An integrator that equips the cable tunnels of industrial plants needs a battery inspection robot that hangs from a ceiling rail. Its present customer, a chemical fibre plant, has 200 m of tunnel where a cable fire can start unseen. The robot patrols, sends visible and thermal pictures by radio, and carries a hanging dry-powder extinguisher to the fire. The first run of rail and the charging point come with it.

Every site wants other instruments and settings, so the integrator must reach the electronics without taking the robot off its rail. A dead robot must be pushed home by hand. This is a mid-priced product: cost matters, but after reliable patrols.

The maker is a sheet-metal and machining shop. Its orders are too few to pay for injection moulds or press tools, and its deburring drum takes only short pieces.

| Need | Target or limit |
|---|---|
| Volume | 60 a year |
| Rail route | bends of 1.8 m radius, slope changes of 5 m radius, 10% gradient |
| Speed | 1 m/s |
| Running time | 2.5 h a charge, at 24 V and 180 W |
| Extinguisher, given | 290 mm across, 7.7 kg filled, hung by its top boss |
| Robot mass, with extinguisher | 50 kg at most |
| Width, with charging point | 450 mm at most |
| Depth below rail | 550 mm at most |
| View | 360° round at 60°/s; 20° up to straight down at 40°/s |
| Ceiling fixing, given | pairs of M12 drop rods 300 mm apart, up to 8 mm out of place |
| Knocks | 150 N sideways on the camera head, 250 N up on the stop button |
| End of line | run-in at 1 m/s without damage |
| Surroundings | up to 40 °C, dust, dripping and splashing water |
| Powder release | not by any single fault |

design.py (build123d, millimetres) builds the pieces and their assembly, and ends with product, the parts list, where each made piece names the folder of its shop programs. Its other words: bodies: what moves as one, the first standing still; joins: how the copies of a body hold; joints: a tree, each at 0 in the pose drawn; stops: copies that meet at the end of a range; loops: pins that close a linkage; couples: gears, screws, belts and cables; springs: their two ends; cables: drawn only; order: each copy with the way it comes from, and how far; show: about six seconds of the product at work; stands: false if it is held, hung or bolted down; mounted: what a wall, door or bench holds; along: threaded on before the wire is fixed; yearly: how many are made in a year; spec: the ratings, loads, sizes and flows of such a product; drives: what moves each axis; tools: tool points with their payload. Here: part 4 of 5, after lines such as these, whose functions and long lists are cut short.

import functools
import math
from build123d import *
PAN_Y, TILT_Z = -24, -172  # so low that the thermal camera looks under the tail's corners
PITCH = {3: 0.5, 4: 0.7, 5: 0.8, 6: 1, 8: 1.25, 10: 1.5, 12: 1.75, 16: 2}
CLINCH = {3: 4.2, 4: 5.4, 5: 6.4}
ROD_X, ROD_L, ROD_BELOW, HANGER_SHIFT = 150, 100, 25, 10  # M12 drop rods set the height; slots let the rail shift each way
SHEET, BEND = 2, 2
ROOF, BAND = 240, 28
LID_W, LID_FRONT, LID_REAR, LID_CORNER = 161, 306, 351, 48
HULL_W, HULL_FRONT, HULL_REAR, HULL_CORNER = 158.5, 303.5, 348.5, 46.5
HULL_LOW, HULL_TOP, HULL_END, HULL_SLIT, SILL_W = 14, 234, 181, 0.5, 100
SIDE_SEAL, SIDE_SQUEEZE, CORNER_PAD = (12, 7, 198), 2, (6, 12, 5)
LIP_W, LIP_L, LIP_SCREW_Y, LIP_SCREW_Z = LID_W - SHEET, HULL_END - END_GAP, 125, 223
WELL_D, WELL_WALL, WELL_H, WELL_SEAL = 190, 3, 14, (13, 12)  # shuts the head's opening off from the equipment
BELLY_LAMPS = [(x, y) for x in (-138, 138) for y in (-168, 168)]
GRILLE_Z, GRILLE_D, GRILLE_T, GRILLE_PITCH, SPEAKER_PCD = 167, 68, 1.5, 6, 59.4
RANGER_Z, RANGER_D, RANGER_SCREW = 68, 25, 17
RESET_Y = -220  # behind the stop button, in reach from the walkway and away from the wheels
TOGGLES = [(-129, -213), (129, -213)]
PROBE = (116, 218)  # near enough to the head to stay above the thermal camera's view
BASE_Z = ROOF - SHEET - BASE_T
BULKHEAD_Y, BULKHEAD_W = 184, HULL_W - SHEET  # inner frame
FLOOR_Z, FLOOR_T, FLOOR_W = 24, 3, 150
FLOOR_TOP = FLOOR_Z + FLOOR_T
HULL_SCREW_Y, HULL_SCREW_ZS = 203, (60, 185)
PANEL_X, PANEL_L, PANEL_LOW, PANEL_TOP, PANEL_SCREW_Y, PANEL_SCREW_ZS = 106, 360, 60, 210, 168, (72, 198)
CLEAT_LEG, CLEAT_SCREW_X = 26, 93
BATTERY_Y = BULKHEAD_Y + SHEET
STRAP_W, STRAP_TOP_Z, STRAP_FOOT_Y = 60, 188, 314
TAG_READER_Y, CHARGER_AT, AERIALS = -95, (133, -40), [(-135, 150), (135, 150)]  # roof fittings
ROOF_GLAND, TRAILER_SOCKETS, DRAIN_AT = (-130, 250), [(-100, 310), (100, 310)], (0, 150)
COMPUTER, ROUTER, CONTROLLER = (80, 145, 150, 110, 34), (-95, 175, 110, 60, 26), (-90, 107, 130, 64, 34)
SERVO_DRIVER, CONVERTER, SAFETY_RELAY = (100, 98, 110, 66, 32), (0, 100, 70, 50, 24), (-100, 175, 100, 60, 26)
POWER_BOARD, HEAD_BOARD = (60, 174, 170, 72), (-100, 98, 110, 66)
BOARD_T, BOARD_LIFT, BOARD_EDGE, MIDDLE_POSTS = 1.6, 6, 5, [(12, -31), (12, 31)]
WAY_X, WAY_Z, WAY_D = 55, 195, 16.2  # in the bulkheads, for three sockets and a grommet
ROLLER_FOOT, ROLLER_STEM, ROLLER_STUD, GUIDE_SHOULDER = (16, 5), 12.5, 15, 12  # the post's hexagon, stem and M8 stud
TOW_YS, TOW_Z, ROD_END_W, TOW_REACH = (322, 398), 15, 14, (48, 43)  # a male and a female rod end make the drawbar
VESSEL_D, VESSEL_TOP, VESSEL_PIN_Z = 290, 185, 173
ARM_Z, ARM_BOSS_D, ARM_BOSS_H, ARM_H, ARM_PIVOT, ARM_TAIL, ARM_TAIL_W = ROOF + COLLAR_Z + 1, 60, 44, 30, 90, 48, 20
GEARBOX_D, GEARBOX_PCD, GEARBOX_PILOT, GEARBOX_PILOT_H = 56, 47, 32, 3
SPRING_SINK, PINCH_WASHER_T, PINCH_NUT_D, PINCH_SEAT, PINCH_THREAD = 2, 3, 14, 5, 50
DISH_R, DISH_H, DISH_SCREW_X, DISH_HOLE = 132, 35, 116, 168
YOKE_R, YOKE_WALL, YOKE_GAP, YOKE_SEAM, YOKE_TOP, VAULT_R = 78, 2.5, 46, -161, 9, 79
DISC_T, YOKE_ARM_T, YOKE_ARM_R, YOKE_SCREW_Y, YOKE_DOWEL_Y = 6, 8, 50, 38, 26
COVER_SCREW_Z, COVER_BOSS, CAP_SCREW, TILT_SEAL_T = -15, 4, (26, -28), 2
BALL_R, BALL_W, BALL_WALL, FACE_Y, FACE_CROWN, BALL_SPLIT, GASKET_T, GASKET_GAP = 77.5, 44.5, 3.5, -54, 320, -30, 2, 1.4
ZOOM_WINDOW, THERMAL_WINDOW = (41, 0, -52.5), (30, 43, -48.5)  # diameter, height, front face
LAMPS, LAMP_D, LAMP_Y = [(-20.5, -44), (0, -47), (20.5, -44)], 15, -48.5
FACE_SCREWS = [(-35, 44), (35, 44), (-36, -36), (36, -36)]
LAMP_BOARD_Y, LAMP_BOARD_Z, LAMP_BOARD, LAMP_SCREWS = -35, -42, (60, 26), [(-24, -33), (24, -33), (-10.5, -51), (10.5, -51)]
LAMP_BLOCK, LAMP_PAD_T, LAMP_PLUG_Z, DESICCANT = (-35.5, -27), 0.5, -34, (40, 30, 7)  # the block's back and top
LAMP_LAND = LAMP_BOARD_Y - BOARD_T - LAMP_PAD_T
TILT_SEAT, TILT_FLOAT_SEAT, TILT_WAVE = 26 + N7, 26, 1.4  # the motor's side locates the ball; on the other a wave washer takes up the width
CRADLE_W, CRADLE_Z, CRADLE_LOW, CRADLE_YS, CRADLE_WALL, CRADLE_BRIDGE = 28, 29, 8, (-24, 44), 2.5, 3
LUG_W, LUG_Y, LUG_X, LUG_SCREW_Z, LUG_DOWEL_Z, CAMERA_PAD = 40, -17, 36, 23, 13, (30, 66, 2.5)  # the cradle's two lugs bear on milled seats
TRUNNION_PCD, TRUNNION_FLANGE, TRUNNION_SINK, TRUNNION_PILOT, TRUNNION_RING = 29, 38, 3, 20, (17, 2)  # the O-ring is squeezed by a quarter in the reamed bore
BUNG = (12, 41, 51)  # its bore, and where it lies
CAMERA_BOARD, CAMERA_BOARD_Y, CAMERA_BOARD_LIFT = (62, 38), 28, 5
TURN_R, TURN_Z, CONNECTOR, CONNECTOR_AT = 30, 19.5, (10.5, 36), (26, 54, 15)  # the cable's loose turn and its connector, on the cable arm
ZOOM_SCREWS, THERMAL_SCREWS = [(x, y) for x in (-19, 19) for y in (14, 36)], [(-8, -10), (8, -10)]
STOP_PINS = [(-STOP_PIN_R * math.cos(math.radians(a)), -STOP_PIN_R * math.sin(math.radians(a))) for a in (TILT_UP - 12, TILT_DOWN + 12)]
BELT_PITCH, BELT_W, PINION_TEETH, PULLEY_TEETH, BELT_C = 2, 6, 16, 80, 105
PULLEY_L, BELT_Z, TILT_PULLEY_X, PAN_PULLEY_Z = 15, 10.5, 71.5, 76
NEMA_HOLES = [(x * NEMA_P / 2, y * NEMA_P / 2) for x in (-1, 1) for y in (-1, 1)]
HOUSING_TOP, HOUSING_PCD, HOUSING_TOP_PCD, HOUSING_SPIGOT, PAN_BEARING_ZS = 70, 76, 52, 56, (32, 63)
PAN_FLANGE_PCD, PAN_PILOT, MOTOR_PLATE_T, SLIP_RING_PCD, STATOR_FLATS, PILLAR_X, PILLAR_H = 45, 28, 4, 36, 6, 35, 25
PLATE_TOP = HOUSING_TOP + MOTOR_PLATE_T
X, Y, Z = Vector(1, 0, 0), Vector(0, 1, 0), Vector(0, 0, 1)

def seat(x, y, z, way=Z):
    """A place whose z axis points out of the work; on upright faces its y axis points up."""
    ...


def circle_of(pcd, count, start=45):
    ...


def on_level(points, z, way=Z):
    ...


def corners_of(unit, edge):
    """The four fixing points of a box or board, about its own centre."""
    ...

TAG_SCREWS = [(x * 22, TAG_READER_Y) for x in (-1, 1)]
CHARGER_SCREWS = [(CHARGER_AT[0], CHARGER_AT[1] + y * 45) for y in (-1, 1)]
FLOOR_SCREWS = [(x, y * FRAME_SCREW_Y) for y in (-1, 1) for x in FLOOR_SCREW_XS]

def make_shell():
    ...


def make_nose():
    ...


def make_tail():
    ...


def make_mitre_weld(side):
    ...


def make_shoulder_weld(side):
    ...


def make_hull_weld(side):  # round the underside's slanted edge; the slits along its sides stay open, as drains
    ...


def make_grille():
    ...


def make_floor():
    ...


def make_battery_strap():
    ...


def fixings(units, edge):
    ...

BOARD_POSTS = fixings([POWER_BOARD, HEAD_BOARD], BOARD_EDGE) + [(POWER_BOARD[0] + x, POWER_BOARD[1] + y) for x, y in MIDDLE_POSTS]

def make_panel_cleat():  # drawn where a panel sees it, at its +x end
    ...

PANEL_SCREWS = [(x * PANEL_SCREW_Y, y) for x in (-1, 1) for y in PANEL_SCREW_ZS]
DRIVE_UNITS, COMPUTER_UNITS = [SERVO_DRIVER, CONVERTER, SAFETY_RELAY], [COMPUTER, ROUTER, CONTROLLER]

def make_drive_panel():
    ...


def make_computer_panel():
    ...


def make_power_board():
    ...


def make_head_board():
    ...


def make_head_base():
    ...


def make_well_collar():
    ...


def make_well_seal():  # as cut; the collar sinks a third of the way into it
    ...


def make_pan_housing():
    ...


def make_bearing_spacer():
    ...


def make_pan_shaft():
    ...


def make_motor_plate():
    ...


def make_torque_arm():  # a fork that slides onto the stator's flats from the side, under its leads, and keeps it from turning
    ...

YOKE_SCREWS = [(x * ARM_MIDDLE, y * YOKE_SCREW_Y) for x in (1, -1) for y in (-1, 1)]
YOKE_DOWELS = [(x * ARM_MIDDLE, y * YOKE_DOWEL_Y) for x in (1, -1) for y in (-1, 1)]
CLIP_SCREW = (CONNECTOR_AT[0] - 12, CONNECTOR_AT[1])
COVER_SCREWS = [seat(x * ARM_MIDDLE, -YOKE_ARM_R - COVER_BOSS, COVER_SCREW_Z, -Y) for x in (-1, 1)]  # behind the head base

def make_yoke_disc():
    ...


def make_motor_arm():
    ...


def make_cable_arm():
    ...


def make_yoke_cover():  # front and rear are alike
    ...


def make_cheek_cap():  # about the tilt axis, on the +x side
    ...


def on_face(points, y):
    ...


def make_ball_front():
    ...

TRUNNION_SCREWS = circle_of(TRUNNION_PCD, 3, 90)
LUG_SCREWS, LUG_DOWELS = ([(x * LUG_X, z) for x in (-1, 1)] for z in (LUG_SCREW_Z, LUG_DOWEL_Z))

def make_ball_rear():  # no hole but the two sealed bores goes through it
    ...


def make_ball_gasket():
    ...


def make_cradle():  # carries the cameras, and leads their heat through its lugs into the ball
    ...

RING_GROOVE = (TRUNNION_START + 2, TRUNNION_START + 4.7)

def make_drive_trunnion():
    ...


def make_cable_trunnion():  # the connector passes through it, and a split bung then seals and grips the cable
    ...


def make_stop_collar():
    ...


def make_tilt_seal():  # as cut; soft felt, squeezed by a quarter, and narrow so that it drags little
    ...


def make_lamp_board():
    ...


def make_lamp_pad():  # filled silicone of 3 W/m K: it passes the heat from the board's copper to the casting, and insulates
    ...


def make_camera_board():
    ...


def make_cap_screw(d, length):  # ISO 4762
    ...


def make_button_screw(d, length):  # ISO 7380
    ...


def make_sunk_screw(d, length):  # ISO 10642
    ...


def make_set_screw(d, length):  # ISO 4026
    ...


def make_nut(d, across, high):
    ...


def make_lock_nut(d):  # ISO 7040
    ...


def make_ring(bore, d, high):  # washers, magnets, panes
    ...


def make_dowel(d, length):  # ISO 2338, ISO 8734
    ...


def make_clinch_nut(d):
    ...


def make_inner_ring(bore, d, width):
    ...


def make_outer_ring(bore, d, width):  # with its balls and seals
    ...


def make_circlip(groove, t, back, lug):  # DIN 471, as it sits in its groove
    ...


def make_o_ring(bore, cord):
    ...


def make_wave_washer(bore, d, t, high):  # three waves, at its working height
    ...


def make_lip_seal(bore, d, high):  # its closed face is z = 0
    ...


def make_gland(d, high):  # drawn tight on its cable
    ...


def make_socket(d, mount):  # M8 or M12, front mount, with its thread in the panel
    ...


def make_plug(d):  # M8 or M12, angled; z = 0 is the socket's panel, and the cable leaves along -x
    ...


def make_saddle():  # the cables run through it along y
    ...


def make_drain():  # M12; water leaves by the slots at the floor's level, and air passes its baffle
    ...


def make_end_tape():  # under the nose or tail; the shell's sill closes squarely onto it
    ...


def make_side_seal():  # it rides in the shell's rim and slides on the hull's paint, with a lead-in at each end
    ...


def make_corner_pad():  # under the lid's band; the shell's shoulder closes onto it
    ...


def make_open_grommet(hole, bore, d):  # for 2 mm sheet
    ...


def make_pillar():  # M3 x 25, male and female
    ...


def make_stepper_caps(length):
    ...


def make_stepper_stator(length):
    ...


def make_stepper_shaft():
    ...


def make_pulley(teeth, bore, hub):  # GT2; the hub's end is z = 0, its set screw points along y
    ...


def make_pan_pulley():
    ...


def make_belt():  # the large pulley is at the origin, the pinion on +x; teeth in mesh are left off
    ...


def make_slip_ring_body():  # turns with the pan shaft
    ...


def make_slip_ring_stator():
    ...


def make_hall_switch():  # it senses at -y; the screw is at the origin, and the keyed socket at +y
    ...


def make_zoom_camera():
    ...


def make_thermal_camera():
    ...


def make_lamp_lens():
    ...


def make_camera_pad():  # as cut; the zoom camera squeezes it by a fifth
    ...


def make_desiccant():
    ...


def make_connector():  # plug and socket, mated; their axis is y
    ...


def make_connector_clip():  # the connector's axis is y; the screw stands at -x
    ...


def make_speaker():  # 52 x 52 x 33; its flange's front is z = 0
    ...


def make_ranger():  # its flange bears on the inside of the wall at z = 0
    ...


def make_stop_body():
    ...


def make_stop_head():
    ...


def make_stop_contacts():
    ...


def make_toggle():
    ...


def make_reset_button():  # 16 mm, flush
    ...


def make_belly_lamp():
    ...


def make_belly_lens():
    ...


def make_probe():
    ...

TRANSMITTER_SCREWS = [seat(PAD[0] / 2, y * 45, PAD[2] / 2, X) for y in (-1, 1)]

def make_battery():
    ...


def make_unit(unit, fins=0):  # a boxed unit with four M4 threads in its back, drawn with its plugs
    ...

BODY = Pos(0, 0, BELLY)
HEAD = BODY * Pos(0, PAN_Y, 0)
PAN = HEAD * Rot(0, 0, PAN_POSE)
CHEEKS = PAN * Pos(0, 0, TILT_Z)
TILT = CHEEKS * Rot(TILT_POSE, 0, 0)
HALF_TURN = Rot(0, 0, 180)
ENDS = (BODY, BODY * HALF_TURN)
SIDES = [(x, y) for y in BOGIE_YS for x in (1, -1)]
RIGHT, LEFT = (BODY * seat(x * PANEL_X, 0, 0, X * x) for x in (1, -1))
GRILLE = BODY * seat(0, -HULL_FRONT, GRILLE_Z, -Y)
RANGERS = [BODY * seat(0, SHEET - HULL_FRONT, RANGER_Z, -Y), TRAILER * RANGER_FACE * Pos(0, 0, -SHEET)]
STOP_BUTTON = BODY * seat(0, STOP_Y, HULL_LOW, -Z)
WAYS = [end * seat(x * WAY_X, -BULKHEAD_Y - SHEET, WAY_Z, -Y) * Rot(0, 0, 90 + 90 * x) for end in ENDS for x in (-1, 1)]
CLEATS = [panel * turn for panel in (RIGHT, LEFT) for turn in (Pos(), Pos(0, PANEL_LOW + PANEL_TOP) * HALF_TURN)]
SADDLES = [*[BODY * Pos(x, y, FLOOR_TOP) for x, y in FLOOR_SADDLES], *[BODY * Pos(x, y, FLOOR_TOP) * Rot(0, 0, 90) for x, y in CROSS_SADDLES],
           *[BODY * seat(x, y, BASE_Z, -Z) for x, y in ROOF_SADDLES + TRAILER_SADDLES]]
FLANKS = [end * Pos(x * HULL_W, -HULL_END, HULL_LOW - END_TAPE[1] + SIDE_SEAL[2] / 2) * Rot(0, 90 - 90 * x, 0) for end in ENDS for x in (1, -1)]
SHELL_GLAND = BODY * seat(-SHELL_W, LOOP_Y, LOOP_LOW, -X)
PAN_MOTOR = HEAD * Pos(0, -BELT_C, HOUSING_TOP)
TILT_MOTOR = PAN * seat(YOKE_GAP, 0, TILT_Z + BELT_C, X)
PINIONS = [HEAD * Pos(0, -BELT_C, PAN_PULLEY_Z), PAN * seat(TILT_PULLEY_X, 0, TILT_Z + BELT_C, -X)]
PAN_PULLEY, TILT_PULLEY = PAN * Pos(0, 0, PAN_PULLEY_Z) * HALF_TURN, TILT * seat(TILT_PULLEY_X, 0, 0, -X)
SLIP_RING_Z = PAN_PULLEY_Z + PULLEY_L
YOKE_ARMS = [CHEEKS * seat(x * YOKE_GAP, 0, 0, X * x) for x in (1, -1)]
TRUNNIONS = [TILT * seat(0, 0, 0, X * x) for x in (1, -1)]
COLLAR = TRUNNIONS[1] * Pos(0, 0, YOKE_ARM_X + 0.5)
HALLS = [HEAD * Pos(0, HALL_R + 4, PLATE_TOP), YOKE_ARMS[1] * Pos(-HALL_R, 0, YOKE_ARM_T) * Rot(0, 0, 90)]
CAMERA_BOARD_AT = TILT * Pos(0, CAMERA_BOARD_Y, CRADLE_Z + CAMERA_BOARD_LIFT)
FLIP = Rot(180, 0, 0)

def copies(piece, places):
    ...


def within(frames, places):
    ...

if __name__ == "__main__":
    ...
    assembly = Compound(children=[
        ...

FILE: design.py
        WAYS[3] * make_open_grommet(WAY_D, 12, 21),  # Bulkhead grommet-1
        *copies(make_socket(12, 16), WAYS[:3]),  # Bulkhead socket
        *copies(make_nut(16, 19, 2.5), within(WAYS[:3], [seat(0, 0, -SHEET, -Z)])),  # Bulkhead socket nut
        *copies(make_plug(12), WAYS[:3]),  # Bulkhead plug
        *copies(make_saddle(), SADDLES),  # Cable saddle
        BODY * Pos(0, 0, FLOOR_Z) * make_floor(),  # Floor-1
        *copies(make_button_screw(5, 10), within([BODY], on_level(FLOOR_SCREWS, FLOOR_Z, -Z))),  # Floor screw
        BODY * Pos(0, BATTERY_Y, FLOOR_TOP) * make_battery(),  # Battery-1
        BODY * make_battery_strap(),  # Battery strap-1
        *copies(make_button_screw(5, 10), within([BODY], [seat(0, BATTERY_Y + SHEET, STRAP_TOP_Z, Y), (0, STRAP_FOOT_Y, FLOOR_TOP + SHEET)])),  # Strap screw

        RIGHT * make_drive_panel(),  # Drive panel-1
        LEFT * make_computer_panel(),  # Computer panel-1
        *copies(make_panel_cleat(), CLEATS),  # Panel cleat
        *copies(make_clinch_nut(4), within(CLEATS, [*[seat(PANEL_SCREW_Y, y, -2 * SHEET, -Z) for y in PANEL_SCREW_ZS], *[seat(BULKHEAD_Y - SHEET, y, CLEAT_SCREW_X - PANEL_X, -X) for y in PANEL_SCREW_ZS]])),  # Panel nut
        *copies(make_button_screw(4, 8), within(CLEATS, [seat(BULKHEAD_Y + SHEET, y, CLEAT_SCREW_X - PANEL_X, X) for y in PANEL_SCREW_ZS])),  # Cleat screw
        *copies(make_button_screw(4, 8), within([RIGHT, LEFT], PANEL_SCREWS)),  # Panel screw
        RIGHT * Pos(*SERVO_DRIVER[:2]) * make_unit(SERVO_DRIVER, 10),  # Servo driver-1
        RIGHT * Pos(*CONVERTER[:2]) * make_unit(CONVERTER, 7),  # Converter-1
        RIGHT * Pos(*SAFETY_RELAY[:2]) * make_unit(SAFETY_RELAY),  # Safety relay-1
        LEFT * Pos(*COMPUTER[:2]) * make_unit(COMPUTER, 14),  # Computer-1
        LEFT * Pos(*ROUTER[:2]) * make_unit(ROUTER),  # Router-1
        LEFT * Pos(*CONTROLLER[:2]) * make_unit(CONTROLLER),  # Controller-1
        *copies(make_button_screw(4, 8), within([RIGHT], on_level(fixings(DRIVE_UNITS, 10), -SHEET, -Z)) + within([LEFT], on_level(fixings(COMPUTER_UNITS, 10), -SHEET, -Z))),  # Unit screw
        *copies(make_ring(3, CLINCH[3], BOARD_LIFT + SHEET), within([RIGHT], on_level(BOARD_POSTS, -SHEET))),  # Standoff
        RIGHT * Pos(*POWER_BOARD[:2], BOARD_LIFT) * make_power_board(),  # Power board-1

        RIGHT * Pos(*HEAD_BOARD[:2], BOARD_LIFT) * make_head_board(),  # Head board-1
        *copies(make_button_screw(3, 8), within([RIGHT], on_level(BOARD_POSTS, BOARD_LIFT + BOARD_T))),  # Board screw

        ENDS[0] * make_nose(),  # Nose-1
        ENDS[1] * make_tail(),  # Tail-1
        *copies(make_hull_weld(1), [ENDS[0], ENDS[1] * Pos(0, HULL_FRONT - HULL_REAR)]),  # Right hull weld
        *copies(make_hull_weld(-1), [ENDS[0], ENDS[1] * Pos(0, HULL_FRONT - HULL_REAR)]),  # Left hull weld
        *copies(make_end_tape(), within(ENDS, [(0, -HULL_END, HULL_LOW)])),  # End seal
        *copies(make_corner_pad(), within(ENDS, [(x * (HULL_W + CORNER_PAD[0] / 2), -LIP_L - 0.2 - CORNER_PAD[1] / 2, ROOF - BAND + 0.25) for x in (1, -1)])),  # Corner pad
        *copies(make_button_screw(4, 8), within(ENDS, [seat(x * HULL_W, -HULL_SCREW_Y, z, X * x) for x in (-1, 1) for z in HULL_SCREW_ZS])),  # Hull screw
        GRILLE * make_grille(),  # Grille-1
        GRILLE * Pos(0, 0, -SHEET) * make_speaker(),  # Speaker-1
        *copies(make_button_screw(3, 10), within([GRILLE], on_level(circle_of(SPEAKER_PCD, 4, 0), GRILLE_T))),  # Speaker screw
        *copies(make_lock_nut(3), within([GRILLE], on_level(circle_of(SPEAKER_PCD, 4, 0), -SHEET - 1.5, -Z))),  # Speaker nut
        *copies(make_ranger(), RANGERS),  # Ranger
        *copies(make_button_screw(3, 8), within(RANGERS, [(0, y * RANGER_SCREW, SHEET) for y in (-1, 1)])),  # Ranger screw
        STOP_BUTTON * make_stop_body(),  # Stop button body-1
        STOP_BUTTON * make_stop_head(),  # Stop button head-1
        STOP_BUTTON * seat(0, 0, -SHEET, -Z) * make_ring(16, 20, 4),  # Stop button nut-1
        STOP_BUTTON * make_stop_contacts(),  # Stop button contacts-1
        BODY * seat(0, RESET_Y, HULL_LOW, -Z) * make_reset_button(),  # Reset button-1
        BODY * Pos(0, RESET_Y, HULL_LOW + SHEET) * make_nut(16, 18, 3),  # Reset button nut-1
        *copies(make_toggle(), within([BODY], on_level(TOGGLES, HULL_LOW, -Z))),  # Toggle
        *copies(make_nut(6, 8, 1.6), within([BODY], on_level(TOGGLES, HULL_LOW, -Z))),  # Toggle nut
        BODY * seat(*PROBE, HULL_LOW, -Z) * make_probe(),  # Gas probe-1
        BODY * Pos(*PROBE, HULL_LOW + SHEET) * make_nut(20, 24, 4),  # Probe nut-1
        BODY * make_shell(),  # Shell-1
        *copies(make_mitre_weld(1), ENDS),  # Right mitre weld
        *copies(make_mitre_weld(-1), ENDS),  # Left mitre weld
        *copies(make_shoulder_weld(1), ENDS),  # Right shoulder weld
        *copies(make_shoulder_weld(-1), ENDS),  # Left shoulder weld
        *copies(make_side_seal(), within(FLANKS, [(-SIDE_SQUEEZE, -SIDE_SEAL[1] / 2)])),  # Side seal
        BODY * seat(*DRAIN_AT, 0, -Z) * make_drain(),  # Drain-1
        BODY * Pos(*DRAIN_AT, SHEET) * make_nut(12, 15, 3),  # Drain nut-1
        *copies(make_clinch_nut(4), within([BODY], [seat(x * (LIP_W - SHEET), y * LIP_SCREW_Y, LIP_SCREW_Z, X * -x) for x in (-1, 1) for y in (-1, 1)] + [(x * DISH_SCREW_X, PAN_Y, SHEET) for x in (-1, 1)])),  # Shell nut
        *copies(make_button_screw(4, 8), within([BODY], [seat(x * LID_W, y * LIP_SCREW_Y, LIP_SCREW_Z, X * x) for x in (-1, 1) for y in (-1, 1)])),  # Shell screw
        *copies(make_belly_lamp(), within([BODY], on_level(BELLY_LAMPS, 0, -Z))),  # Belly lamp
        *copies(make_belly_lens(), within([BODY], on_level(BELLY_LAMPS, 0, -Z))),  # Belly lamp lens
        *copies(make_ring(24, 31, 4), within([BODY], on_level(BELLY_LAMPS, SHEET))),  # Belly lamp nut
        SHELL_GLAND * make_gland(8, 16),  # Shell gland-1
        SHELL_GLAND * seat(0, 0, -SHEET, -Z) * make_nut(8, 11, 3),  # Shell gland nut-1
        HEAD * Pos(0, 0, SHEET) * make_well_seal(),  # Well seal-1
        HEAD * Pos(0, 0, FLOOR_Z - WELL_H) * make_well_collar(),  # Well collar-1
        HEAD * make_head_base(),  # Head base-1
        *copies(make_button_screw(4, 16), within([HEAD], [seat(x * DISH_SCREW_X, 0, -9, -Z) for x in (-1, 1)])),  # Head base screw

        HEAD * make_pan_housing(),  # Pan housing-1
        *copies(make_button_screw(6, 12), within([HEAD], on_level(circle_of(HOUSING_PCD, 4), FLOOR_Z, -Z))),  # Housing screw
        *copies(make_inner_ring(30, 42, 7), [HEAD * Pos(0, 0, z) for z in PAN_BEARING_ZS]),  # Pan bearing inner
        *copies(make_outer_ring(30, 42, 7), [HEAD * Pos(0, 0, z) for z in PAN_BEARING_ZS]),  # Pan bearing outer
        HEAD * Pos(0, 0, PAN_BEARING_ZS[0] + 7) * make_bearing_spacer(),  # Bearing spacer-1
        HEAD * Pos(0, 0, FLOOR_Z - 1) * make_lip_seal(35, 47, 7),  # Pan seal-1
        PAN * make_pan_shaft(),  # Pan shaft-1
        PAN * Pos(0, 0, HOUSING_TOP) * make_circlip(28.6, 1.5, 3.5, 5),  # Pan circlip-1
        HEAD * Pos(0, 0, HOUSING_TOP) * make_motor_plate(),  # Motor plate-1
        *copies(make_button_screw(4, 12), within([HEAD], on_level(circle_of(HOUSING_TOP_PCD, 4), PLATE_TOP))),  # Plate screw
        PAN_MOTOR * make_stepper_caps(40),  # Pan motor caps-1
        PAN_MOTOR * make_stepper_stator(40),  # Pan motor stator-1
        PAN_MOTOR * make_stepper_shaft(),  # Pan motor shaft-1
        *copies(make_cap_screw(3, 8), within([PAN_MOTOR], on_level(NEMA_HOLES, MOTOR_PLATE_T))),  # Pan motor screw
        *copies(make_pulley(PINION_TEETH, 5, 13), PINIONS),  # Pinion
        *copies(make_set_screw(3, 4), within(PINIONS, [seat(0, 6, 3, Y)])),  # Pinion set screw
        PAN_PULLEY * make_pan_pulley(),  # Pan pulley-1
        TILT_PULLEY * make_pulley(PULLEY_TEETH, 17, 30),  # Tilt pulley-1
        *copies(make_set_screw(3, 6), [PAN_PULLEY * seat(0, 20.5, 3, Y), TILT_PULLEY * seat(0, 14, 3, Y)]),  # Hub set screw
        COLLAR * seat(0, 16, 3.5, Y) * make_set_screw(4, 8),  # Collar screw-1
        *copies(make_belt(), [HEAD * Pos(0, 0, PAN_PULLEY_Z + BELT_Z) * Rot(0, 0, -90), CHEEKS * seat(TILT_PULLEY_X - BELT_Z, 0, 0, X) * Rot(0, 0, 90)]),  # Belt
        *copies(make_ring(0, 3, 2), [PAN_PULLEY * Pos(0, -24.5, 4), COLLAR * seat(-14, 0, 3.5, -X)]),  # Home magnet
        *copies(make_hall_switch(), HALLS),  # Home switch
        *copies(make_button_screw(3, 8), within(HALLS, [(0, 0, 4)])),  # Home switch screw
        PAN_PULLEY * Pos(0, 0, PULLEY_L) * make_slip_ring_body(),  # Slip ring body-1
        HEAD * Pos(0, 0, SLIP_RING_Z) * make_slip_ring_stator(),  # Slip ring stator-1
        *copies(make_button_screw(3, 8), within([PAN_PULLEY], on_level(circle_of(SLIP_RING_PCD, 3, 30), PULLEY_L + 2.5))),  # Slip ring screw
        *copies(make_pillar(), [HEAD * Pos(x * PILLAR_X, 0, PLATE_TOP) for x in (-1, 1)]),  # Pillar
        HEAD * Pos(0, 0, PLATE_TOP + PILLAR_H) * make_torque_arm(),  # Torque arm-1
        *copies(make_button_screw(3, 8), [HEAD * Pos(x * PILLAR_X, 0, PLATE_TOP + PILLAR_H + SHEET) for x in (-1, 1)]),  # Torque arm screw

        PAN * Pos(0, 0, YOKE_TOP) * make_yoke_disc(),  # Yoke disc-1
        *copies(make_button_screw(4, 10), within([PAN], on_level(circle_of(PAN_FLANGE_PCD, 4), YOKE_TOP + DISC_T + 5))),  # Pan flange screw
        YOKE_ARMS[0] * make_motor_arm(),  # Motor arm-1
        YOKE_ARMS[1] * make_cable_arm(),  # Cable arm-1
        *copies(make_dowel(3, 12), within([PAN], on_level(YOKE_DOWELS, YOKE_TOP - 7))),  # Yoke dowel
        *copies(make_button_screw(4, 16), within([PAN], on_level(YOKE_SCREWS, YOKE_TOP + DISC_T))),  # Yoke screw
        *copies(make_inner_ring(17, 26, 5), YOKE_ARMS),  # Tilt bearing inner
        *copies(make_outer_ring(17, 26, 5), YOKE_ARMS),  # Tilt bearing outer
        YOKE_ARMS[1] * Pos(0, 0, 5) * make_wave_washer(21.4, 25.6, 0.3, TILT_WAVE),  # Tilt wave washer-1
        *copies(make_tilt_seal(), within(YOKE_ARMS, [FLIP])),  # Tilt seal
        YOKE_ARMS[1] * Pos(*CONNECTOR_AT) * make_connector(),  # Camera connector-1
        YOKE_ARMS[1] * Pos(*CONNECTOR_AT) * make_connector_clip(),  # Connector clip-1
        YOKE_ARMS[1] * Pos(*CLIP_SCREW, YOKE_ARM_T + 2) * make_button_screw(3, 8),  # Clip screw-1
        TILT_MOTOR * make_stepper_caps(34),  # Tilt motor caps-1
        TILT_MOTOR * make_stepper_stator(34),  # Tilt motor stator-1
        TILT_MOTOR * make_stepper_shaft(),  # Tilt motor shaft-1
        *copies(make_cap_screw(3, 12), within([TILT_MOTOR], on_level(NEMA_HOLES, YOKE_ARM_T))),  # Tilt motor screw
        *copies(make_dowel(4, 16), within(YOKE_ARMS[1:], [(-y, z, 0.5) for y, z in STOP_PINS])),  # Tilt stop pin
        COLLAR * make_stop_collar(),  # Stop collar-1
        COLLAR * seat(9, 0, 3.5, X) * make_dowel(4, 16),  # Stop finger-1
        *copies(make_yoke_cover(), [PAN, PAN * HALF_TURN]),  # Yoke cover
        *copies(make_button_screw(3, 10), within([PAN, PAN * HALF_TURN], COVER_SCREWS)),  # Yoke cover screw
        *copies(make_cheek_cap(), [CHEEKS, CHEEKS * HALF_TURN]),  # Cheek cap
        *copies(make_button_screw(3, 12), within(YOKE_ARMS, [(x * CAP_SCREW[0], CAP_SCREW[1], YOKE_ARM_T + 6) for x in (-1, 1)])),  # Cheek cap screw

        TILT * make_ball_rear(),  # Ball rear-1
        TILT * make_ball_front(),  # Ball front-1
        TILT * seat(0, BALL_SPLIT + (GASKET_T - GASKET_GAP) / 2, 0, -Y) * make_ball_gasket(),  # Ball gasket-1
        *copies(make_button_screw(3, 20), within([TILT], on_face(FACE_SCREWS, -45))),  # Face screw
        TILT * make_cradle(),  # Cradle-1
        *copies(make_cap_screw(4, 16), within([TILT], on_face(LUG_SCREWS, CRADLE_YS[0]))),  # Cradle screw
        *copies(make_dowel(3, 10), within([TILT], on_face(LUG_DOWELS, LUG_Y + 5.5))),  # Cradle dowel
        TILT * Pos(0, sum(CRADLE_YS) / 2, CRADLE_Z - CRADLE_BRIDGE) * make_camera_pad(),  # Camera pad-1
        TRUNNIONS[0] * make_drive_trunnion(),  # Drive trunnion-1
        TRUNNIONS[1] * make_cable_trunnion(),  # Cable trunnion-1
        *copies(make_o_ring(*TRUNNION_RING), within(TRUNNIONS, [(0, 0, sum(RING_GROOVE) / 2)])),  # Trunnion seal
        TRUNNIONS[1] * Pos(0, 0, BUNG[1]) * make_ring(4, BUNG[0] + 1, BUNG[2] - BUNG[1]),  # Cable bung-1
        *copies(make_sunk_screw(3, 8), within(TRUNNIONS, on_level(TRUNNION_SCREWS, BALL_W))),  # Trunnion screw
        TILT * make_zoom_camera(),  # Zoom camera-1
        TILT * make_thermal_camera(),  # Thermal camera-1
        *copies(make_sunk_screw(3, 8), within([TILT], on_level(THERMAL_SCREWS, CRADLE_Z - CRADLE_BRIDGE, -Z))),  # Camera screw
        *copies(make_ring(3.2, 6, CAMERA_BOARD_LIFT), within([TILT], on_level(ZOOM_SCREWS, CRADLE_Z))),  # Board spacer
        CAMERA_BOARD_AT * make_camera_board(),  # Camera board-1
        *copies(make_button_screw(3, 16), within([TILT], on_level(ZOOM_SCREWS, CRADLE_Z + CAMERA_BOARD_LIFT + BOARD_T))),  # Camera board screw
        TILT * Pos(0, 20, -27) * make_desiccant(),  # Desiccant-1
        TILT * seat(0, ZOOM_WINDOW[2] + 2, ZOOM_WINDOW[1], -Y) * make_ring(0, ZOOM_WINDOW[0], 2),  # Zoom window-1
        TILT * seat(0, THERMAL_WINDOW[2] + 2, THERMAL_WINDOW[1], -Y) * make_ring(0, THERMAL_WINDOW[0], 2),  # Thermal window-1
        *copies(make_lamp_lens(), within([TILT], on_face(LAMPS, LAMP_Y))),  # Lamp lens
        TILT * seat(0, LAMP_BOARD_Y, LAMP_BOARD_Z, -Y) * make_lamp_board(),  # Lamp board-1
        TILT * seat(0, LAMP_LAND + LAMP_PAD_T, LAMP_BOARD_Z, -Y) * make_lamp_pad(),  # Lamp pad-1
        *copies(make_button_screw(3, 8), within([TILT], [seat(x, LAMP_BOARD_Y, z, Y) for x, z in LAMP_SCREWS])),  # Lamp board screw
    ])


# ================================================================ pieces
def made(name, material, finish, **more):
    return {name: {"folder": name.lower().replace(" ", "_"), "material": material, "finish": finish, **more}}


def unit(name, material, finish, grams, threads=(), **more):
    return {"bought": name, "material": material, "finish": finish, "grams": grams, **({"threads": list(threads)} if threads else {}), **more}


def thread(d, place, length, male=False, pitch=None):
    """A thread that runs from the place down its z axis."""
    place = place if isinstance(place, Location) else Pos(*place)
    return {"male": male, "d": d, "pitch": pitch or PITCH[d], "from": spot(place), "to": spot(place, 0, 0, -length)}


def spot(frame, x=0, y=0, z=0):
    return [round(v, 3) for v in (frame * Pos(x, y, z)).position]


def way(frame, direction):
    return [round(v, 5) for v in (frame * Pos(direction)).position - frame.position]


def shoulder_screw(length):
    return unit(f"shoulder screw 8 x {length}, M6, ISO 7379, 12.9, zinc flake coated", "alloy steel 12.9", "black zinc steel", round(0.4 * (length + 19)), [thread(6, (0, 0, 0), 11, True)])


def sockets(name, d, mount, ways, grams):
    """A sealed panel socket, its nut and its angled plug."""
    sold, pitch = f"sealed M{d} panel socket with its nut, {ways}, IP67", {10: 0.75, 16: 1.5}[mount]
    return {f"{name} socket": unit(sold, "brass, nickel plated", "nickel", grams, [thread(mount, (0, 0, 0), 12, True, pitch), thread(d, (0, 0, 3), 7, False, 1)]),
            f"{name} socket nut": unit(sold, "brass, nickel plated", "nickel", grams / 6, [thread(mount, (0, 0, 2.5), 2.5, False, pitch)]),
            f"{name} plug": unit(f"moulded M{d} elbow plug, {ways}, IP67", "pa66", "black plastic", grams, [thread(d, (0, 0, 3), 6.5, True, 1)])}


def stepper(name, length, torque, amps, grams):
    sold = f"hybrid stepper motor with side socket, 42 square, {length} long, {torque} N m, wound for {amps} A"
    return {f"{name} caps": unit(sold, "die-cast aluminium", "aluminium", 53, [thread(3, p, 4.5) for p in NEMA_HOLES]), f"{name} stator": unit(sold, "laminated steel", "black paint", grams),
            f"{name} shaft": unit(sold, "stainless steel 303", "ground steel", 4)}


def boxed(name, finish, grams, size):
    return unit(name, "aluminium", finish, grams, [thread(4, p, 8) for p in on_level(corners_of(size, 10), 0, -Z)])


AL, AL_SHEET, AL_CAST, STAINLESS, WHITE, BLACK = "aluminium 6061-T6", "aluminium 5052-H32", "aluminium A356", "stainless steel 303", "white paint", "black gloss paint"
GEAR_MOTOR = "brushless servo gear motor 24 V 60 W 3000 rpm, planetary gearbox 12:1, 2 N m, spring-applied brake, encoder"
STOP = "sealed mushroom stop switch for a 16 mm hole, latching, 2 NC contacts 24 V 3 A"
SLIP_RING = "capsule slip ring 22 mm, 18 ways of 2 A with Ethernet and USB pairs, its leads ending in keyed plugs"
EXTINGUISHER = "suspended dry-powder extinguisher 4 kg with electric initiator 24 V 1 A"
LAMP, TOGGLE, PROBE_NAME = "panel LED lamp M24, 12 V 1 W, IP67", "toggle switch M6, on-off, 3 A, sealed", "gas, smoke and temperature probe M20, 12 V 1 W"
AERIAL, GLAND = "bulkhead aerial 2.4 and 5 GHz, M8", "cable gland M12 x 1.5, cable 3 to 6.5 mm, IP68"
SMALL_GLAND, RESET, DRAIN = "cable gland M8 x 1.25, cable 3 to 5 mm, IP68", "panel push button 16 mm, momentary, flush, 3 A, IP67", "drain and breather plug M12 x 1.5, with its slotted nut"
MALE_END, FEMALE_END, FILLER = "maintenance-free rod end with male M10 shank, bore 10, 14 kN", "maintenance-free rod end with female M10 shank, bore 10, 14 kN", "TIG filler rod ER5356, as welded and dressed flush"
STANDARD = {
    "ISO4762 M10x70": ["Bogie bolt"], "ISO4762 M10x55": ["Tow screw"], "ISO4762 M8x40": ["Hanger bolt"], "ISO4762 M8x45": ["Locking pin"], "ISO4762 M8x16": ["Post screw"], "ISO4762 M6x25": ["Cheek screw", "Stop bolt"],
    "ISO4762 M4x35": ["Keeper screw"], "ISO4762 M5x12": ["Hub screw"], "ISO4762 M5x8": ["Bulkhead screw"], "ISO4762 M4x40": ["Gearbox screw"], "ISO4762 M4x16": ["Tag reader screw", "Cradle screw"],
    "ISO4762 M3x12": ["Reader screw", "Tilt motor screw"], "ISO4762 M3x8": ["Pan motor screw"], "ISO7380 M6x20": ["Axle screw"], "ISO7380 M6x12": ["Housing screw"], "ISO7380 M5x16": ["Charger bolt"],
    "ISO7380 M5x10": ["Floor screw", "Strap screw"], "ISO7380 M4x16": ["Head base screw", "Yoke screw"], "ISO7380 M4x12": ["Plate screw"], "ISO7380 M4x10": ["Receiver screw", "Transmitter screw", "Pan flange screw"],
    "ISO7380 M4x8": ["Panel screw", "Cleat screw", "Unit screw", "Hull screw", "Shell screw", "Bracket screw"], "ISO7380 M3x20": ["Face screw"], "ISO7380 M3x16": ["Camera board screw", "Boot screw"],
    "ISO7380 M3x12": ["Cheek cap screw"], "ISO7380 M3x10": ["Yoke cover screw", "Speaker screw"],
    "ISO7380 M3x8": ["Ranger screw", "Home switch screw", "Slip ring screw", "Torque arm screw", "Lamp board screw", "Clip screw", "Board screw"],
    "ISO10642 M6x20": ["Splice screw"], "ISO10642 M3x8": ["Trunnion screw", "Camera screw"], f"ROD M12x{ROD_L}": ["Drop rod"],
    "ISO4026 M8x10": ["Drive plug"], "ISO4026 M5x6": ["Drive set screw"], "ISO4026 M4x8": ["Collar screw"], "ISO4026 M3x6": ["Hub set screw"], "ISO4026 M3x4": ["Pinion set screw"],
    "ISO7040 M16": ["Stud nut"], "ISO7040 M10": ["Bogie nut", "Tow nut"], "ISO7040 M8": ["Hanger nut", "Buffer nut", "Locking nut"], "ISO7040 M6": ["Stop nut", "Pinch stop nut"], "ISO7040 M5": ["Charger nut"], "ISO10511 M3": ["Speaker nut"],
    "ISO4032 M12": ["Rod nut"], "ISO4035 M10": ["Drawbar nut"], "ISO7089 M12": ["Rod washer"], "ISO7089 M8": ["Hanger washer"], "NYLON M3": ["Boot washer"],
    "CLINCH M5": ["Frame nut"], "CLINCH M4": ["Hull nut", "Panel nut", "Shell nut"], "STANDOFF M3x8": ["Standoff"],
    "ISO2338 5x16": ["Cheek dowel"], "ISO2338 3x12": ["Yoke dowel"], "ISO2338 3x10": ["Cradle dowel"], "MAGNET 3x2": ["Home magnet"], "ORING 28x2": ["Post seal"], "ORING 17x2": ["Trunnion seal"],
    "BEARING 6800": ["Roller bearing inner", "Roller bearing outer"], "BEARING 6000": ["Wheel bearing inner", "Wheel bearing outer"], "BEARING 6804": ["Drive bearing inner", "Drive bearing outer"], "BEARING 6803": ["Tilt bearing inner", "Tilt bearing outer"]}
PIECES = {
    **made("Rail", "aluminium 6063-T6", "#8e9caa anodised aluminium"), **made("Hanger", "mild steel S235", "black paint"), **made("Hanger spacer", AL, "aluminium"), **made("Stop bracket", "mild steel S235", "black paint"),
    **made("Splice bar", AL, "anodised aluminium"), **made("Splice slider", AL, "aluminium"), **made("Charger bracket", AL_SHEET, "black paint"), **made("King post", STAINLESS, "stainless steel"), **made("Tow post", STAINLESS, "stainless steel"),
    **made("Cross bracket", AL, WHITE), **made("Cheek", AL, "#b4bec2 anodised aluminium"), **made("Axle", STAINLESS, "stainless steel"), **made("Wheel hub", AL, "aluminium"), **made("Wheel tyre", "TPU", "black plastic"),
    **made("Roller post", STAINLESS, "stainless steel", threads=[thread(8, (0, 0, -3), ROLLER_STUD - 3, True)]), **made("Roller spacer", STAINLESS, "stainless steel"),
    **made("Side roller", "acetal (POM)", "black plastic"), **made("Guide wheel", "acetal (POM)", "black plastic"), **made("Rail keeper", "acetal (POM)", "black plastic"),
    **made("Trailer plate", AL, "black anodised aluminium"), **made("Ranger bracket", AL_SHEET, "aluminium"),
    **made("Hanger stud", STAINLESS, "stainless steel", threads=[thread(16, (0, 0, BASE_Z - VESSEL_TOP + 28), 24, True)]),
    **made("Drive arm", AL, "black anodised aluminium"), **made("Drive shaft", STAINLESS, "stainless steel"), **made("Drive hub", AL, "aluminium"), **made("Drive tyre", "TPU", "black plastic"),
    **made("Pivot post", STAINLESS, "stainless steel"),
    **made("Pinch screw", STAINLESS, "stainless steel", threads=[thread(6, (0, 0, -3), PINCH_THREAD - 3, True)]),
    **made("Pinch nut", "brass C360", "brass", threads=[thread(6, seat(-PINCH_SEAT, 0, ARM_H / 2, -X), PINCH_SEAT + PINCH_NUT_D / 2)]), **made("Pinch washer", "acetal (POM)", "black plastic"),
    **made("Pinch spring", "stainless steel 304", "stainless steel"), **made("Boot ring", AL_SHEET, "aluminium"), **made("Roof boot", "rubber EPDM", "black rubber"),
    **made("Well collar", "aluminium 6063-T6", "aluminium"), **made("Well seal", "foam", "black foam"),
    **made("Base plate", AL, "aluminium"), **made("Lid", AL_SHEET, WHITE), **made("Shell", AL_SHEET, WHITE), **made("Nose", AL_SHEET, BLACK), **made("Tail", AL_SHEET, BLACK), **made("Grille", AL_SHEET, "#202124 paint"),
    **made("Bulkhead", AL_SHEET, "aluminium"), **made("Floor", AL_SHEET, "aluminium"), **made("Battery strap", AL_SHEET, "aluminium"), **made("Drive panel", AL_SHEET, "aluminium"), **made("Computer panel", AL_SHEET, "aluminium"),
    **made("Power board", "FR4", "green"), **made("Head board", "FR4", "green"), **made("Lamp board", "FR4", "white"), **made("Camera board", "FR4", "green"), **made("Panel cleat", AL_SHEET, "aluminium"),
    **made("Head base", "PA12", WHITE), **made("Pan housing", AL, "aluminium"), **made("Bearing spacer", AL, "aluminium"), **made("Pan shaft", STAINLESS, "stainless steel"), **made("Motor plate", AL, "aluminium"),
    **made("Torque arm", AL_SHEET, "aluminium"), **made("Yoke disc", AL, "aluminium"), **made("Motor arm", AL, WHITE), **made("Cable arm", AL, WHITE), **made("Yoke cover", "PA12", WHITE), **made("Cheek cap", "PA12", WHITE),
    **made("Ball front", AL_CAST, WHITE), **made("Ball rear", AL_CAST, WHITE), **made("Lamp pad", "silicone", "grey rubber"), **made("Ball gasket", "foam", "light grey foam"), **made("Cradle", AL, "aluminium"),
    **made("Drive trunnion", STAINLESS, "stainless steel"), **made("Cable trunnion", STAINLESS, "stainless steel"), **made("Stop collar", AL, "aluminium"), **made("Tilt seal", "felt", "grey felt"),
    **made("Tow washer", STAINLESS, "stainless steel"),
    **{name: {"bought": size} for size, names in STANDARD.items() for name in names},
    "Speaker screw": {"bought": "ISO7380 M3x10", "finish": "black steel"}, "Ranger screw": {"bought": "ISO7380 M3x8", "finish": "black steel"}, "Hull screw": {"bought": "ISO7380 M4x8", "finish": "black steel"},
    "Guide screw": shoulder_screw(GUIDE_SHOULDER),
    "Drawbar": unit(MALE_END, "zinc steel", "zinc steel", 37.1, [thread(10, seat(0, TOW_REACH[0], 0, Y), 29, True)]), "Drawbar ball": unit(MALE_END, "bearing steel", "chrome", 16.9),
    "Drawbar end": unit(FEMALE_END, "zinc steel", "zinc steel", 55.1, [thread(10, seat(0, TOW_REACH[1], 0, Y), 20)]), "Drawbar end ball": unit(FEMALE_END, "bearing steel", "chrome", 16.9),
    "Release knob": unit("star knob 32, plain steel bush 6 H7, DIN 6336", "pa6, glass-filled", "black plastic", 11),
    "Knob pin": unit("slotted spring pin ISO 8752 2 x 10, heavy duty, 2.82 kN", "stainless spring steel 301", "steel", 0.15, flexible=True), "Boot tie": unit("low-profile boot strap with an in-line head, 4.8 wide, nylon", "pa66", "black plastic", 1.75),
    "Drive wave washer": unit("wave spring washer 31.6 x 26.4 x 0.4, free height 3, 50 N at 1.6", "spring steel", "bright steel", 0.74, flexible=True),
    "Tilt wave washer": unit("wave spring washer 25.6 x 21.4 x 0.3, free height 2.6, 40 N at 1.4", "spring steel", "bright steel", 0.37, flexible=True),
    "Lid weld": unit(FILLER, AL_SHEET, WHITE, 0.5),
    **{f"{side} {name} weld": unit(FILLER, AL_SHEET, finish, 0.4) for side in ("Right", "Left") for name, finish in (("mitre", WHITE), ("shoulder", WHITE), ("hull", BLACK))},
    **{name: unit("hardened dowel pin 4 m6 x 16, steel, ISO 8734", "hardened steel, 60 HRC", "ground steel", 1.6) for name in ("Tilt stop pin", "Stop finger")},
    "King washer": unit("large washer ISO 7093 M10", "stainless steel 304", "stainless steel", 12), "Plate washer": unit("heavy washer DIN 6340 M10, 28 x 4, hardened, zinc flake coated", "hardened steel, 36 HRC", "zinc steel", 16.5),
    "Post washer": unit("heavy washer DIN 6340 M8, 23 x 4, hardened, zinc flake coated", "hardened steel, 36 HRC", "zinc steel", 11.3), "Hub washer": unit("shaft end washer M5, 20 x 4", "stainless steel 304", "stainless steel", 9),
    **{name: unit("shaft circlip DIN 471 10 x 1, groove 9.6 x 1.1", "stainless spring steel 301", "steel", 0.4) for name in ("Wheel circlip", "Roller circlip")},
    "Pivot circlip": unit("shaft circlip DIN 471 16 x 1, groove 15.2 x 1.1", "stainless spring steel 301", "steel", 0.8),
    "Pan circlip": unit("shaft circlip DIN 471 30 x 1.5, groove 28.6 x 1.6", "spring steel", "blackened spring steel", 3.3),
    "Pivot bush": unit("flanged bush 16 x 18 x 12, polymer", "plastic", "grey plastic", 1.2), "Drive key": unit("parallel key DIN6885 A 4 x 4 x 10, steel C45", "steel C45", "steel", 1.1),
    "Pan bearing inner": unit("ball bearing 6806-2RS, 30 x 42 x 7", "bearing steel", "ground steel", 10), "Pan bearing outer": unit("ball bearing 6806-2RS, 30 x 42 x 7", "bearing steel", "ground steel", 15),
    "Pan seal": unit("rotary shaft seal 35 x 47 x 7, type A, nbr", "rubber NBR", "black rubber", 8), "Drive seal": unit("rotary shaft seal 20 x 28 x 6, type A, nbr", "rubber NBR", "black rubber", 3),
    "King bush": unit("flanged bush 20 x 23 x 11.5, polymer", "plastic", "grey plastic", 2.3),
    "Buffer": unit("rubber buffer 30 x 30, one M8 stud of 20, 100 N/mm", "rubber", "black rubber", 39, [thread(8, (0, 0, 0), 20, True)]),
    "Rail tag": unit("self-adhesive on-metal RFID tag 50 x 25 x 2, passive", "plastic", "grey plastic", 4),
    "Gland": unit(GLAND, "pa6", "black plastic", 4, [thread(12, (0, 0, 0), 8, True, 1.5)]), "Gland nut": unit(GLAND, "pa6", "black plastic", 1, [thread(12, (0, 0, 3), 3, False, 1.5)]),
    "Shell gland": unit(SMALL_GLAND, "pa6", "black plastic", 2, [thread(8, (0, 0, 0), 8, True)]), "Shell gland nut": unit(SMALL_GLAND, "pa6", "black plastic", 0.5, [thread(8, (0, 0, 3), 3)]),
    **sockets("Lamp", 8, 10, "3 ways, 3 A", 6), **sockets("Trailer", 8, 10, "3 or 4 ways, 3 A", 6), **sockets("Bulkhead", 12, 16, "5 or 12 ways, keyed, 1.5 A", 18),
    "Reset button": unit(RESET, "stainless steel 304", "black steel", 16, [thread(16, (0, 0, 0), 15, True, 1)]), "Reset button nut": unit(RESET, "nickel brass", "nickel", 2.4, [thread(16, (0, 0, 3), 3, False, 1)]),
    "Drain": unit(DRAIN, "pa6", "grey plastic", 3, [thread(12, (0, 0, 0), 9, True, 1.5)]), "Drain nut": unit(DRAIN, "pa6", "grey plastic", 1, [thread(12, (0, 0, 3), 3, False, 1.5)]),
    "Cable saddle": unit("self-adhesive cable saddle with latched top, 28 x 21", "pa66", "white plastic", 2.5),
    "Camera connector": unit("in-line plug and socket 10.5 mm, push-pull, keyed, 12 ways, 2 A", "brass, nickel plated", "nickel", 14), "Connector clip": unit("screw-on clip for 10.5 mm", "pa66", "white plastic", 0.7),
    "Cable bung": unit("split cable bung 13 x 10 for a 12 mm bore and a 4 mm cable", "rubber EPDM", "black rubber", 1.4), "Board spacer": unit("aluminium spacer 3.2 x 6 x 5", "aluminium", "aluminium", 0.3),
    "Desiccant": unit("self-adhesive silica gel pack 40 x 30 x 7", "paper and silica gel", "white plastic", 7), "Camera pad": unit("self-adhesive thermal gap pad 66 x 30 x 2.5, 3 W/m K", "silicone", "grey rubber", 13),
    "Lid seal": unit("self-adhesive closed-cell EPDM foam sealing tape 9 x 6", "foam", "black foam", 13), "End seal": unit("self-adhesive closed-cell EPDM foam sealing tape 10 x 4", "foam", "black foam", 2),
    "Side seal": unit("self-adhesive soft EPDM sealing strip 12 x 7, slip-coated", "rubber EPDM", "black rubber", 7), "Corner pad": unit("self-adhesive closed-cell EPDM foam sealing tape 6 x 5", "foam", "black foam", 0.1),
    "Bulkhead grommet": unit("rubber grommet for a 16 mm hole, 16 x 12, 2 mm panel", "rubber", "black rubber", 2, flexible=True),
    "Pillar": unit("hexagon standoff M3 x 25, male-female", "brass", "brass", 5, [thread(3, (0, 0, 0), 6, True), thread(3, (0, 0, PILLAR_H), 8)]),
    "Travel gearbox": unit(GEAR_MOTOR, "steel and aluminium", "steel", 480, [thread(4, p, 10) for p in circle_of(GEARBOX_PCD, 4)]), "Travel gearbox shaft": unit(GEAR_MOTOR, "steel C45", "ground steel", 35),
    "Travel motor": unit(GEAR_MOTOR, "steel and copper", "black paint", 520), "Travel brake": unit(GEAR_MOTOR, "steel", "zinc steel", 230), "Travel encoder": unit(GEAR_MOTOR, "pa6", "black plastic", 35),
    **stepper("Pan motor", 40, 0.42, 0.7, 220), **stepper("Tilt motor", 34, 0.26, 0.5, 163),
    "Pinion": unit("timing pulley GT2, 16 teeth, 6 mm belt, bore 5", "aluminium", "aluminium", 3.5, [thread(3, seat(0, 6.5, 3, Y), 4)]),
    "Pan pulley": unit("timing pulley GT2, 80 teeth, 6 mm belt, bore 30, three M3 holes", "aluminium", "aluminium", 42,
                       [thread(3, seat(0, 21, 3, Y), 6), *[thread(3, p, 7) for p in on_level(circle_of(SLIP_RING_PCD, 3, 30), PULLEY_L)]]),
    "Tilt pulley": unit("timing pulley GT2, 80 teeth, 6 mm belt, bore 17", "aluminium", "aluminium", 51, [thread(3, seat(0, 15, 3, Y), 6.5)]),
    "Belt": unit("timing belt round-tooth 2 mm, 6 wide, endless, 310 long, 155 teeth", "rubber", "black rubber", 2.4, flexible=True),
    "Slip ring body": unit(SLIP_RING, "plastic", "black plastic", 22), "Slip ring stator": unit(SLIP_RING, "plastic", "black plastic", 6),
    "Home switch": unit("Hall switch 5 V, potted, with keyed socket", "plastic", "black plastic", 2),
    "Encoder ring": unit("multipole ring magnet 42 x 30 x 2, 64 poles", "bonded ferrite", "black ferrite", 5), "Encoder reader": unit("magnetic read head 12 V, quadrature output, IP67", "zinc die casting", "zinc", 22),

    "Zoom camera": unit("1080p zoom camera block with network encoder, 12 V 5 W", "plastic and glass", "black plastic", 290, [thread(3, p, 8) for p in on_level(ZOOM_SCREWS, CRADLE_Z - CRADLE_BRIDGE)]),
    "Thermal camera": unit("thermal camera core 256 x 192 with lens, USB video, 5 V 1 W", "aluminium", "black paint", 45, [thread(3, p, 6) for p in on_level(THERMAL_SCREWS, CRADLE_Z, -Z)]),
    "Zoom window": unit("coated glass window 41 x 2", "glass", "#0c0d12 glass", 6.6), "Thermal window": unit("germanium window 30 x 2, carbon coated", "germanium", "#08080a gloss", 7.5),
    "Lamp lens": unit("LED collimator lens 15 mm", "PC", "clear", 1),
    "Speaker": unit("waterproof loudspeaker with front gasket, 52 x 52 x 32, 8 ohm, 5 W", "zinc steel", "black paint", 106),
    "Ranger": unit("ultrasonic ranger 25 mm with flange gasket, 12 V 0.5 W, IP67", "aluminium", "white paint", 35, [thread(3, (0, y * RANGER_SCREW), 6) for y in (-1, 1)]),
    "Stop button body": unit(STOP, "pa6", "black plastic", 6, [thread(16, (0, 0, -0.5), 9, True, 1)]), "Stop button head": unit(STOP, "pa6", "red plastic", 6),
    "Stop button nut": unit(STOP, "pa6", "grey plastic", 1.5, [thread(16, (0, 0, 4), 4, False, 1)]), "Stop button contacts": unit(STOP, "pa6", "grey plastic", 5),
    "Toggle": unit(TOGGLE, "brass", "chrome", 5, [thread(6, (0, 0, 6), 8, True, 0.75)]), "Toggle nut": unit(TOGGLE, "brass", "black steel", 0.4, [thread(6, (0, 0, 1.6), 1.6, False, 0.75)]),
    "Gas probe": unit(PROBE_NAME, "pa6", "#a9adc0 plastic", 60, [thread(20, (0, 0, 0), 14, True, 1.5)]), "Probe nut": unit(PROBE_NAME, "pa6", "grey plastic", 2, [thread(20, (0, 0, 4), 4, False, 1.5)]),
    "Belly lamp": unit(LAMP, "aluminium", "#7d8794 anodised aluminium", 20, [thread(24, (0, 0, 0), 14, True, 1.5)]), "Belly lamp lens": unit(LAMP, "PC", "#cfd6e0 plastic", 2),
    "Belly lamp nut": unit(LAMP, "aluminium", "aluminium", 3, [thread(24, (0, 0, 4), 4, False, 1.5)]),
    "Aerial": unit(AERIAL, "rubber and brass", "black plastic", 22, [thread(8, (0, 0, 0), 10, True, 0.75)]), "Aerial nut": unit(AERIAL, "brass", "brass", 3, [thread(8, (0, 0, 4), 4, False, 0.75)]),
    "Tag reader": unit("RFID tag reader with base gasket, 12 V 1 W, IP67", "plastic", "black plastic", 110, [thread(4, p, 10) for p in on_level([(x, 0) for x, y in TAG_SCREWS], 0, -Z)]),
    "Charging receiver": unit("wireless charging receiver with base gasket, 29.4 V 8 A, IP67", "plastic", "black plastic", 380, [thread(4, p, 10) for p in on_level([(0, y - CHARGER_AT[1]) for x, y in CHARGER_SCREWS], 0, -Z)]),
    "Charging transmitter": unit("wireless charging transmitter pad 250 W, gap to 20 mm, IP67", "plastic", "black plastic", 420, [thread(4, p, 10) for p in TRANSMITTER_SCREWS]),
    "Battery": unit("lithium-ion battery pack 24 V 20 Ah with fuse, protection board, thermistor and CAN, potted, IP67", "cells in a case", "blue plastic", 3600),
    "Servo driver": boxed("two-channel brushless servo driver 24 V 2 x 4 A with safe torque off and separately fed brake outputs", "black paint", 260, SERVO_DRIVER),
    "Safety relay": boxed("two-channel safety relay 12 to 30 V 2 W, monitored reset, three force-guided contacts 6 A", "yellow plastic", 170, SAFETY_RELAY), "Converter": boxed("DC converter 24 V to 12 V 60 W", "aluminium", 140, CONVERTER),
    "Computer": boxed("fanless industrial computer 12 V 15 W with audio amplifier, switching outputs and fused 12 V outputs", "dark grey paint", 750, COMPUTER), "Router": boxed("industrial wireless router 12 V 4 W", "blue paint", 220, ROUTER),
    "Controller": boxed("programmable controller 12 V 3 W with CAN and RS-485", "light grey plastic", 240, CONTROLLER),
    "Extinguisher vessel": unit(EXTINGUISHER, "steel", "#8f1414 paint", 7400), "Extinguisher nozzle": unit(EXTINGUISHER, "brass", "brass", 260)}


# ================================================================ order of assembly
def some(name, count, lot=0):
    """The names of one lot of so many copies; lots count from 0."""
    return [f"{name}-{count * lot + k + 1}" for k in range(count)]


def put(what, direction=None, travel=40, frame=BODY, **more):
    names = [name if name[0] == "@" or name[-1].isdigit() else name + "-1" for name in ([what] if isinstance(what, str) else what)]
    return {"put": names, **({"from": way(frame, direction), "travel": travel} if direction is not None else {}), **more}


def group(name, steps, direction=None, travel=40, frame=BODY, **more):
    return [{"group": name, "steps": steps}, put("@" + name, direction, travel, frame, **more)]


def bearing(name, k):
    return [f"{name} bearing inner-{k}", f"{name} bearing outer-{k}"]


def cheek_steps(k):
    out = X * SIDES[k - 1][0]
    wheel = [put(f"Wheel hub-{k}"), put(f"Wheel tyre-{k}", in_place="poured"), put(bearing("Wheel", 2 * k - 1), -out), put(bearing("Wheel", 2 * k), out), *([put("Encoder ring", out)] if k == 4 else []),
             put(f"Axle-{k}", out), put(f"Wheel circlip-{k}", -out, 10)]
    return group(f"cheek {k}", [put(f"Cheek-{k}"), *group(f"wheel {k}", wheel, -out), put(f"Axle screw-{k}", out)], Z)


def roller_steps(k):
    return [*group(f"side roller {k}", [put(f"Side roller-{k}"), put(bearing("Roller", 2 * k - 1), -Z, 50)], Z, 50), put(f"Roller spacer-{k}", Z, 20), put(bearing("Roller", 2 * k), Z, 20)]


def bogie_parts(k):
    return [put(f"Cross bracket-{k + 1}"), put([f"King bush-{2 * k + 1}", *some("Cheek dowel", 4, k), *some("Guide wheel", 2, k)], Z), put(f"King bush-{2 * k + 2}", -Z), put(some("Guide screw", 2, k), Z),
            *cheek_steps(2 * k + 1), *cheek_steps(2 * k + 2), put(some("Cheek screw", 4, k), -Z, 70), put(some("Rail keeper", 2, k), Z, 70), put(some("Keeper screw", 4, k), Z, 70),
            put(some("Roller post", 4, k), Z), *[step for n in range(1, 5) for step in roller_steps(4 * k + n)], put(some("Roller circlip", 4, k), Z, 10),
            *([put("Encoder reader", Z), put(some("Reader screw", 2), Z)] if k == 1 else [])]


def bogie_steps(k):
    return [put(f"King post-{k + 1}", Z), *group(f"bogie {k + 1}", bogie_parts(k), Z, 60), put(f"King washer-{k + 1}", Z), put(f"Bogie bolt-{k + 1}", Z, 130), put(f"Plate washer-{k + 1}", -Z), put(f"Bogie nut-{k + 1}", -Z)]


def tow_steps(k):
    return [put(f"Tow washer-{k}", Z), put(f"Tow screw-{k}", Z, 60), put(f"Plate washer-{k + 4}", -Z), put(f"Tow nut-{k}", -Z)]


def drive_steps(k):
    motor = [f"Travel {part}-{k}" for part in ("gearbox", "gearbox shaft", "motor", "brake", "encoder")]
    steps = [put(f"Drive arm-{k}"), put(f"Pivot bush-{2 * k - 1}", Z), put(f"Pivot bush-{2 * k}", -Z),
             *group(f"drive shaft {k}", [put(f"Drive shaft-{k}"), put(bearing("Drive", 2 * k - 1), -Z), put(bearing("Drive", 2 * k), Z, 70)], -Z, 100), put(f"Drive wave washer-{k}", -Z),
             put(motor, -Z), put(some("Gearbox screw", 4, k - 1), Z, 60), put(f"Drive set screw-{k}", X), put(f"Drive plug-{k}", X), put(f"Drive seal-{k}", Z, 60), put(f"Drive key-{k}", X),
             *group(f"drive wheel {k}", [put(f"Drive hub-{k}"), put(f"Drive tyre-{k}", in_place="poured")], Z), put(f"Hub washer-{k}", Z), put(f"Hub screw-{k}", Z)]
    return [*group(f"drive {k}", steps, Z, 200), put(f"Pivot circlip-{k}", Z, 10), put(f"Boot tie-{k}", in_place="tied")]


def stepper_parts(name):
    return [f"{name} motor {part}" for part in ("caps", "stator", "shaft")]


def stop_steps(k):
    inward = Y * (1 - 2 * k)
    return [*group(f"stop {k + 1}", [put(f"Stop bracket-{k + 1}"), put(some("Buffer", 2, k), inward), put(some("Buffer nut", 2, k), -inward)], -Z), put(some("Stop bolt", 2, k), -Z), put(some("Stop nut", 2, k), path=[[0, 0, 15], [0, 80 * (2 * k - 1), 0]])]


def cleat_steps(k, frame):
    nuts = some("Panel nut", 4, k - 1)
    return [*group(f"cleat {k}", [put(f"Panel cleat-{k}"), put(nuts[:2], -Z, 8, CLEATS[k - 1]), put(nuts[2:], -X, 8, CLEATS[k - 1])], Y, frame=frame), put(some("Cleat screw", 2, k - 1), -Y, frame=frame)]
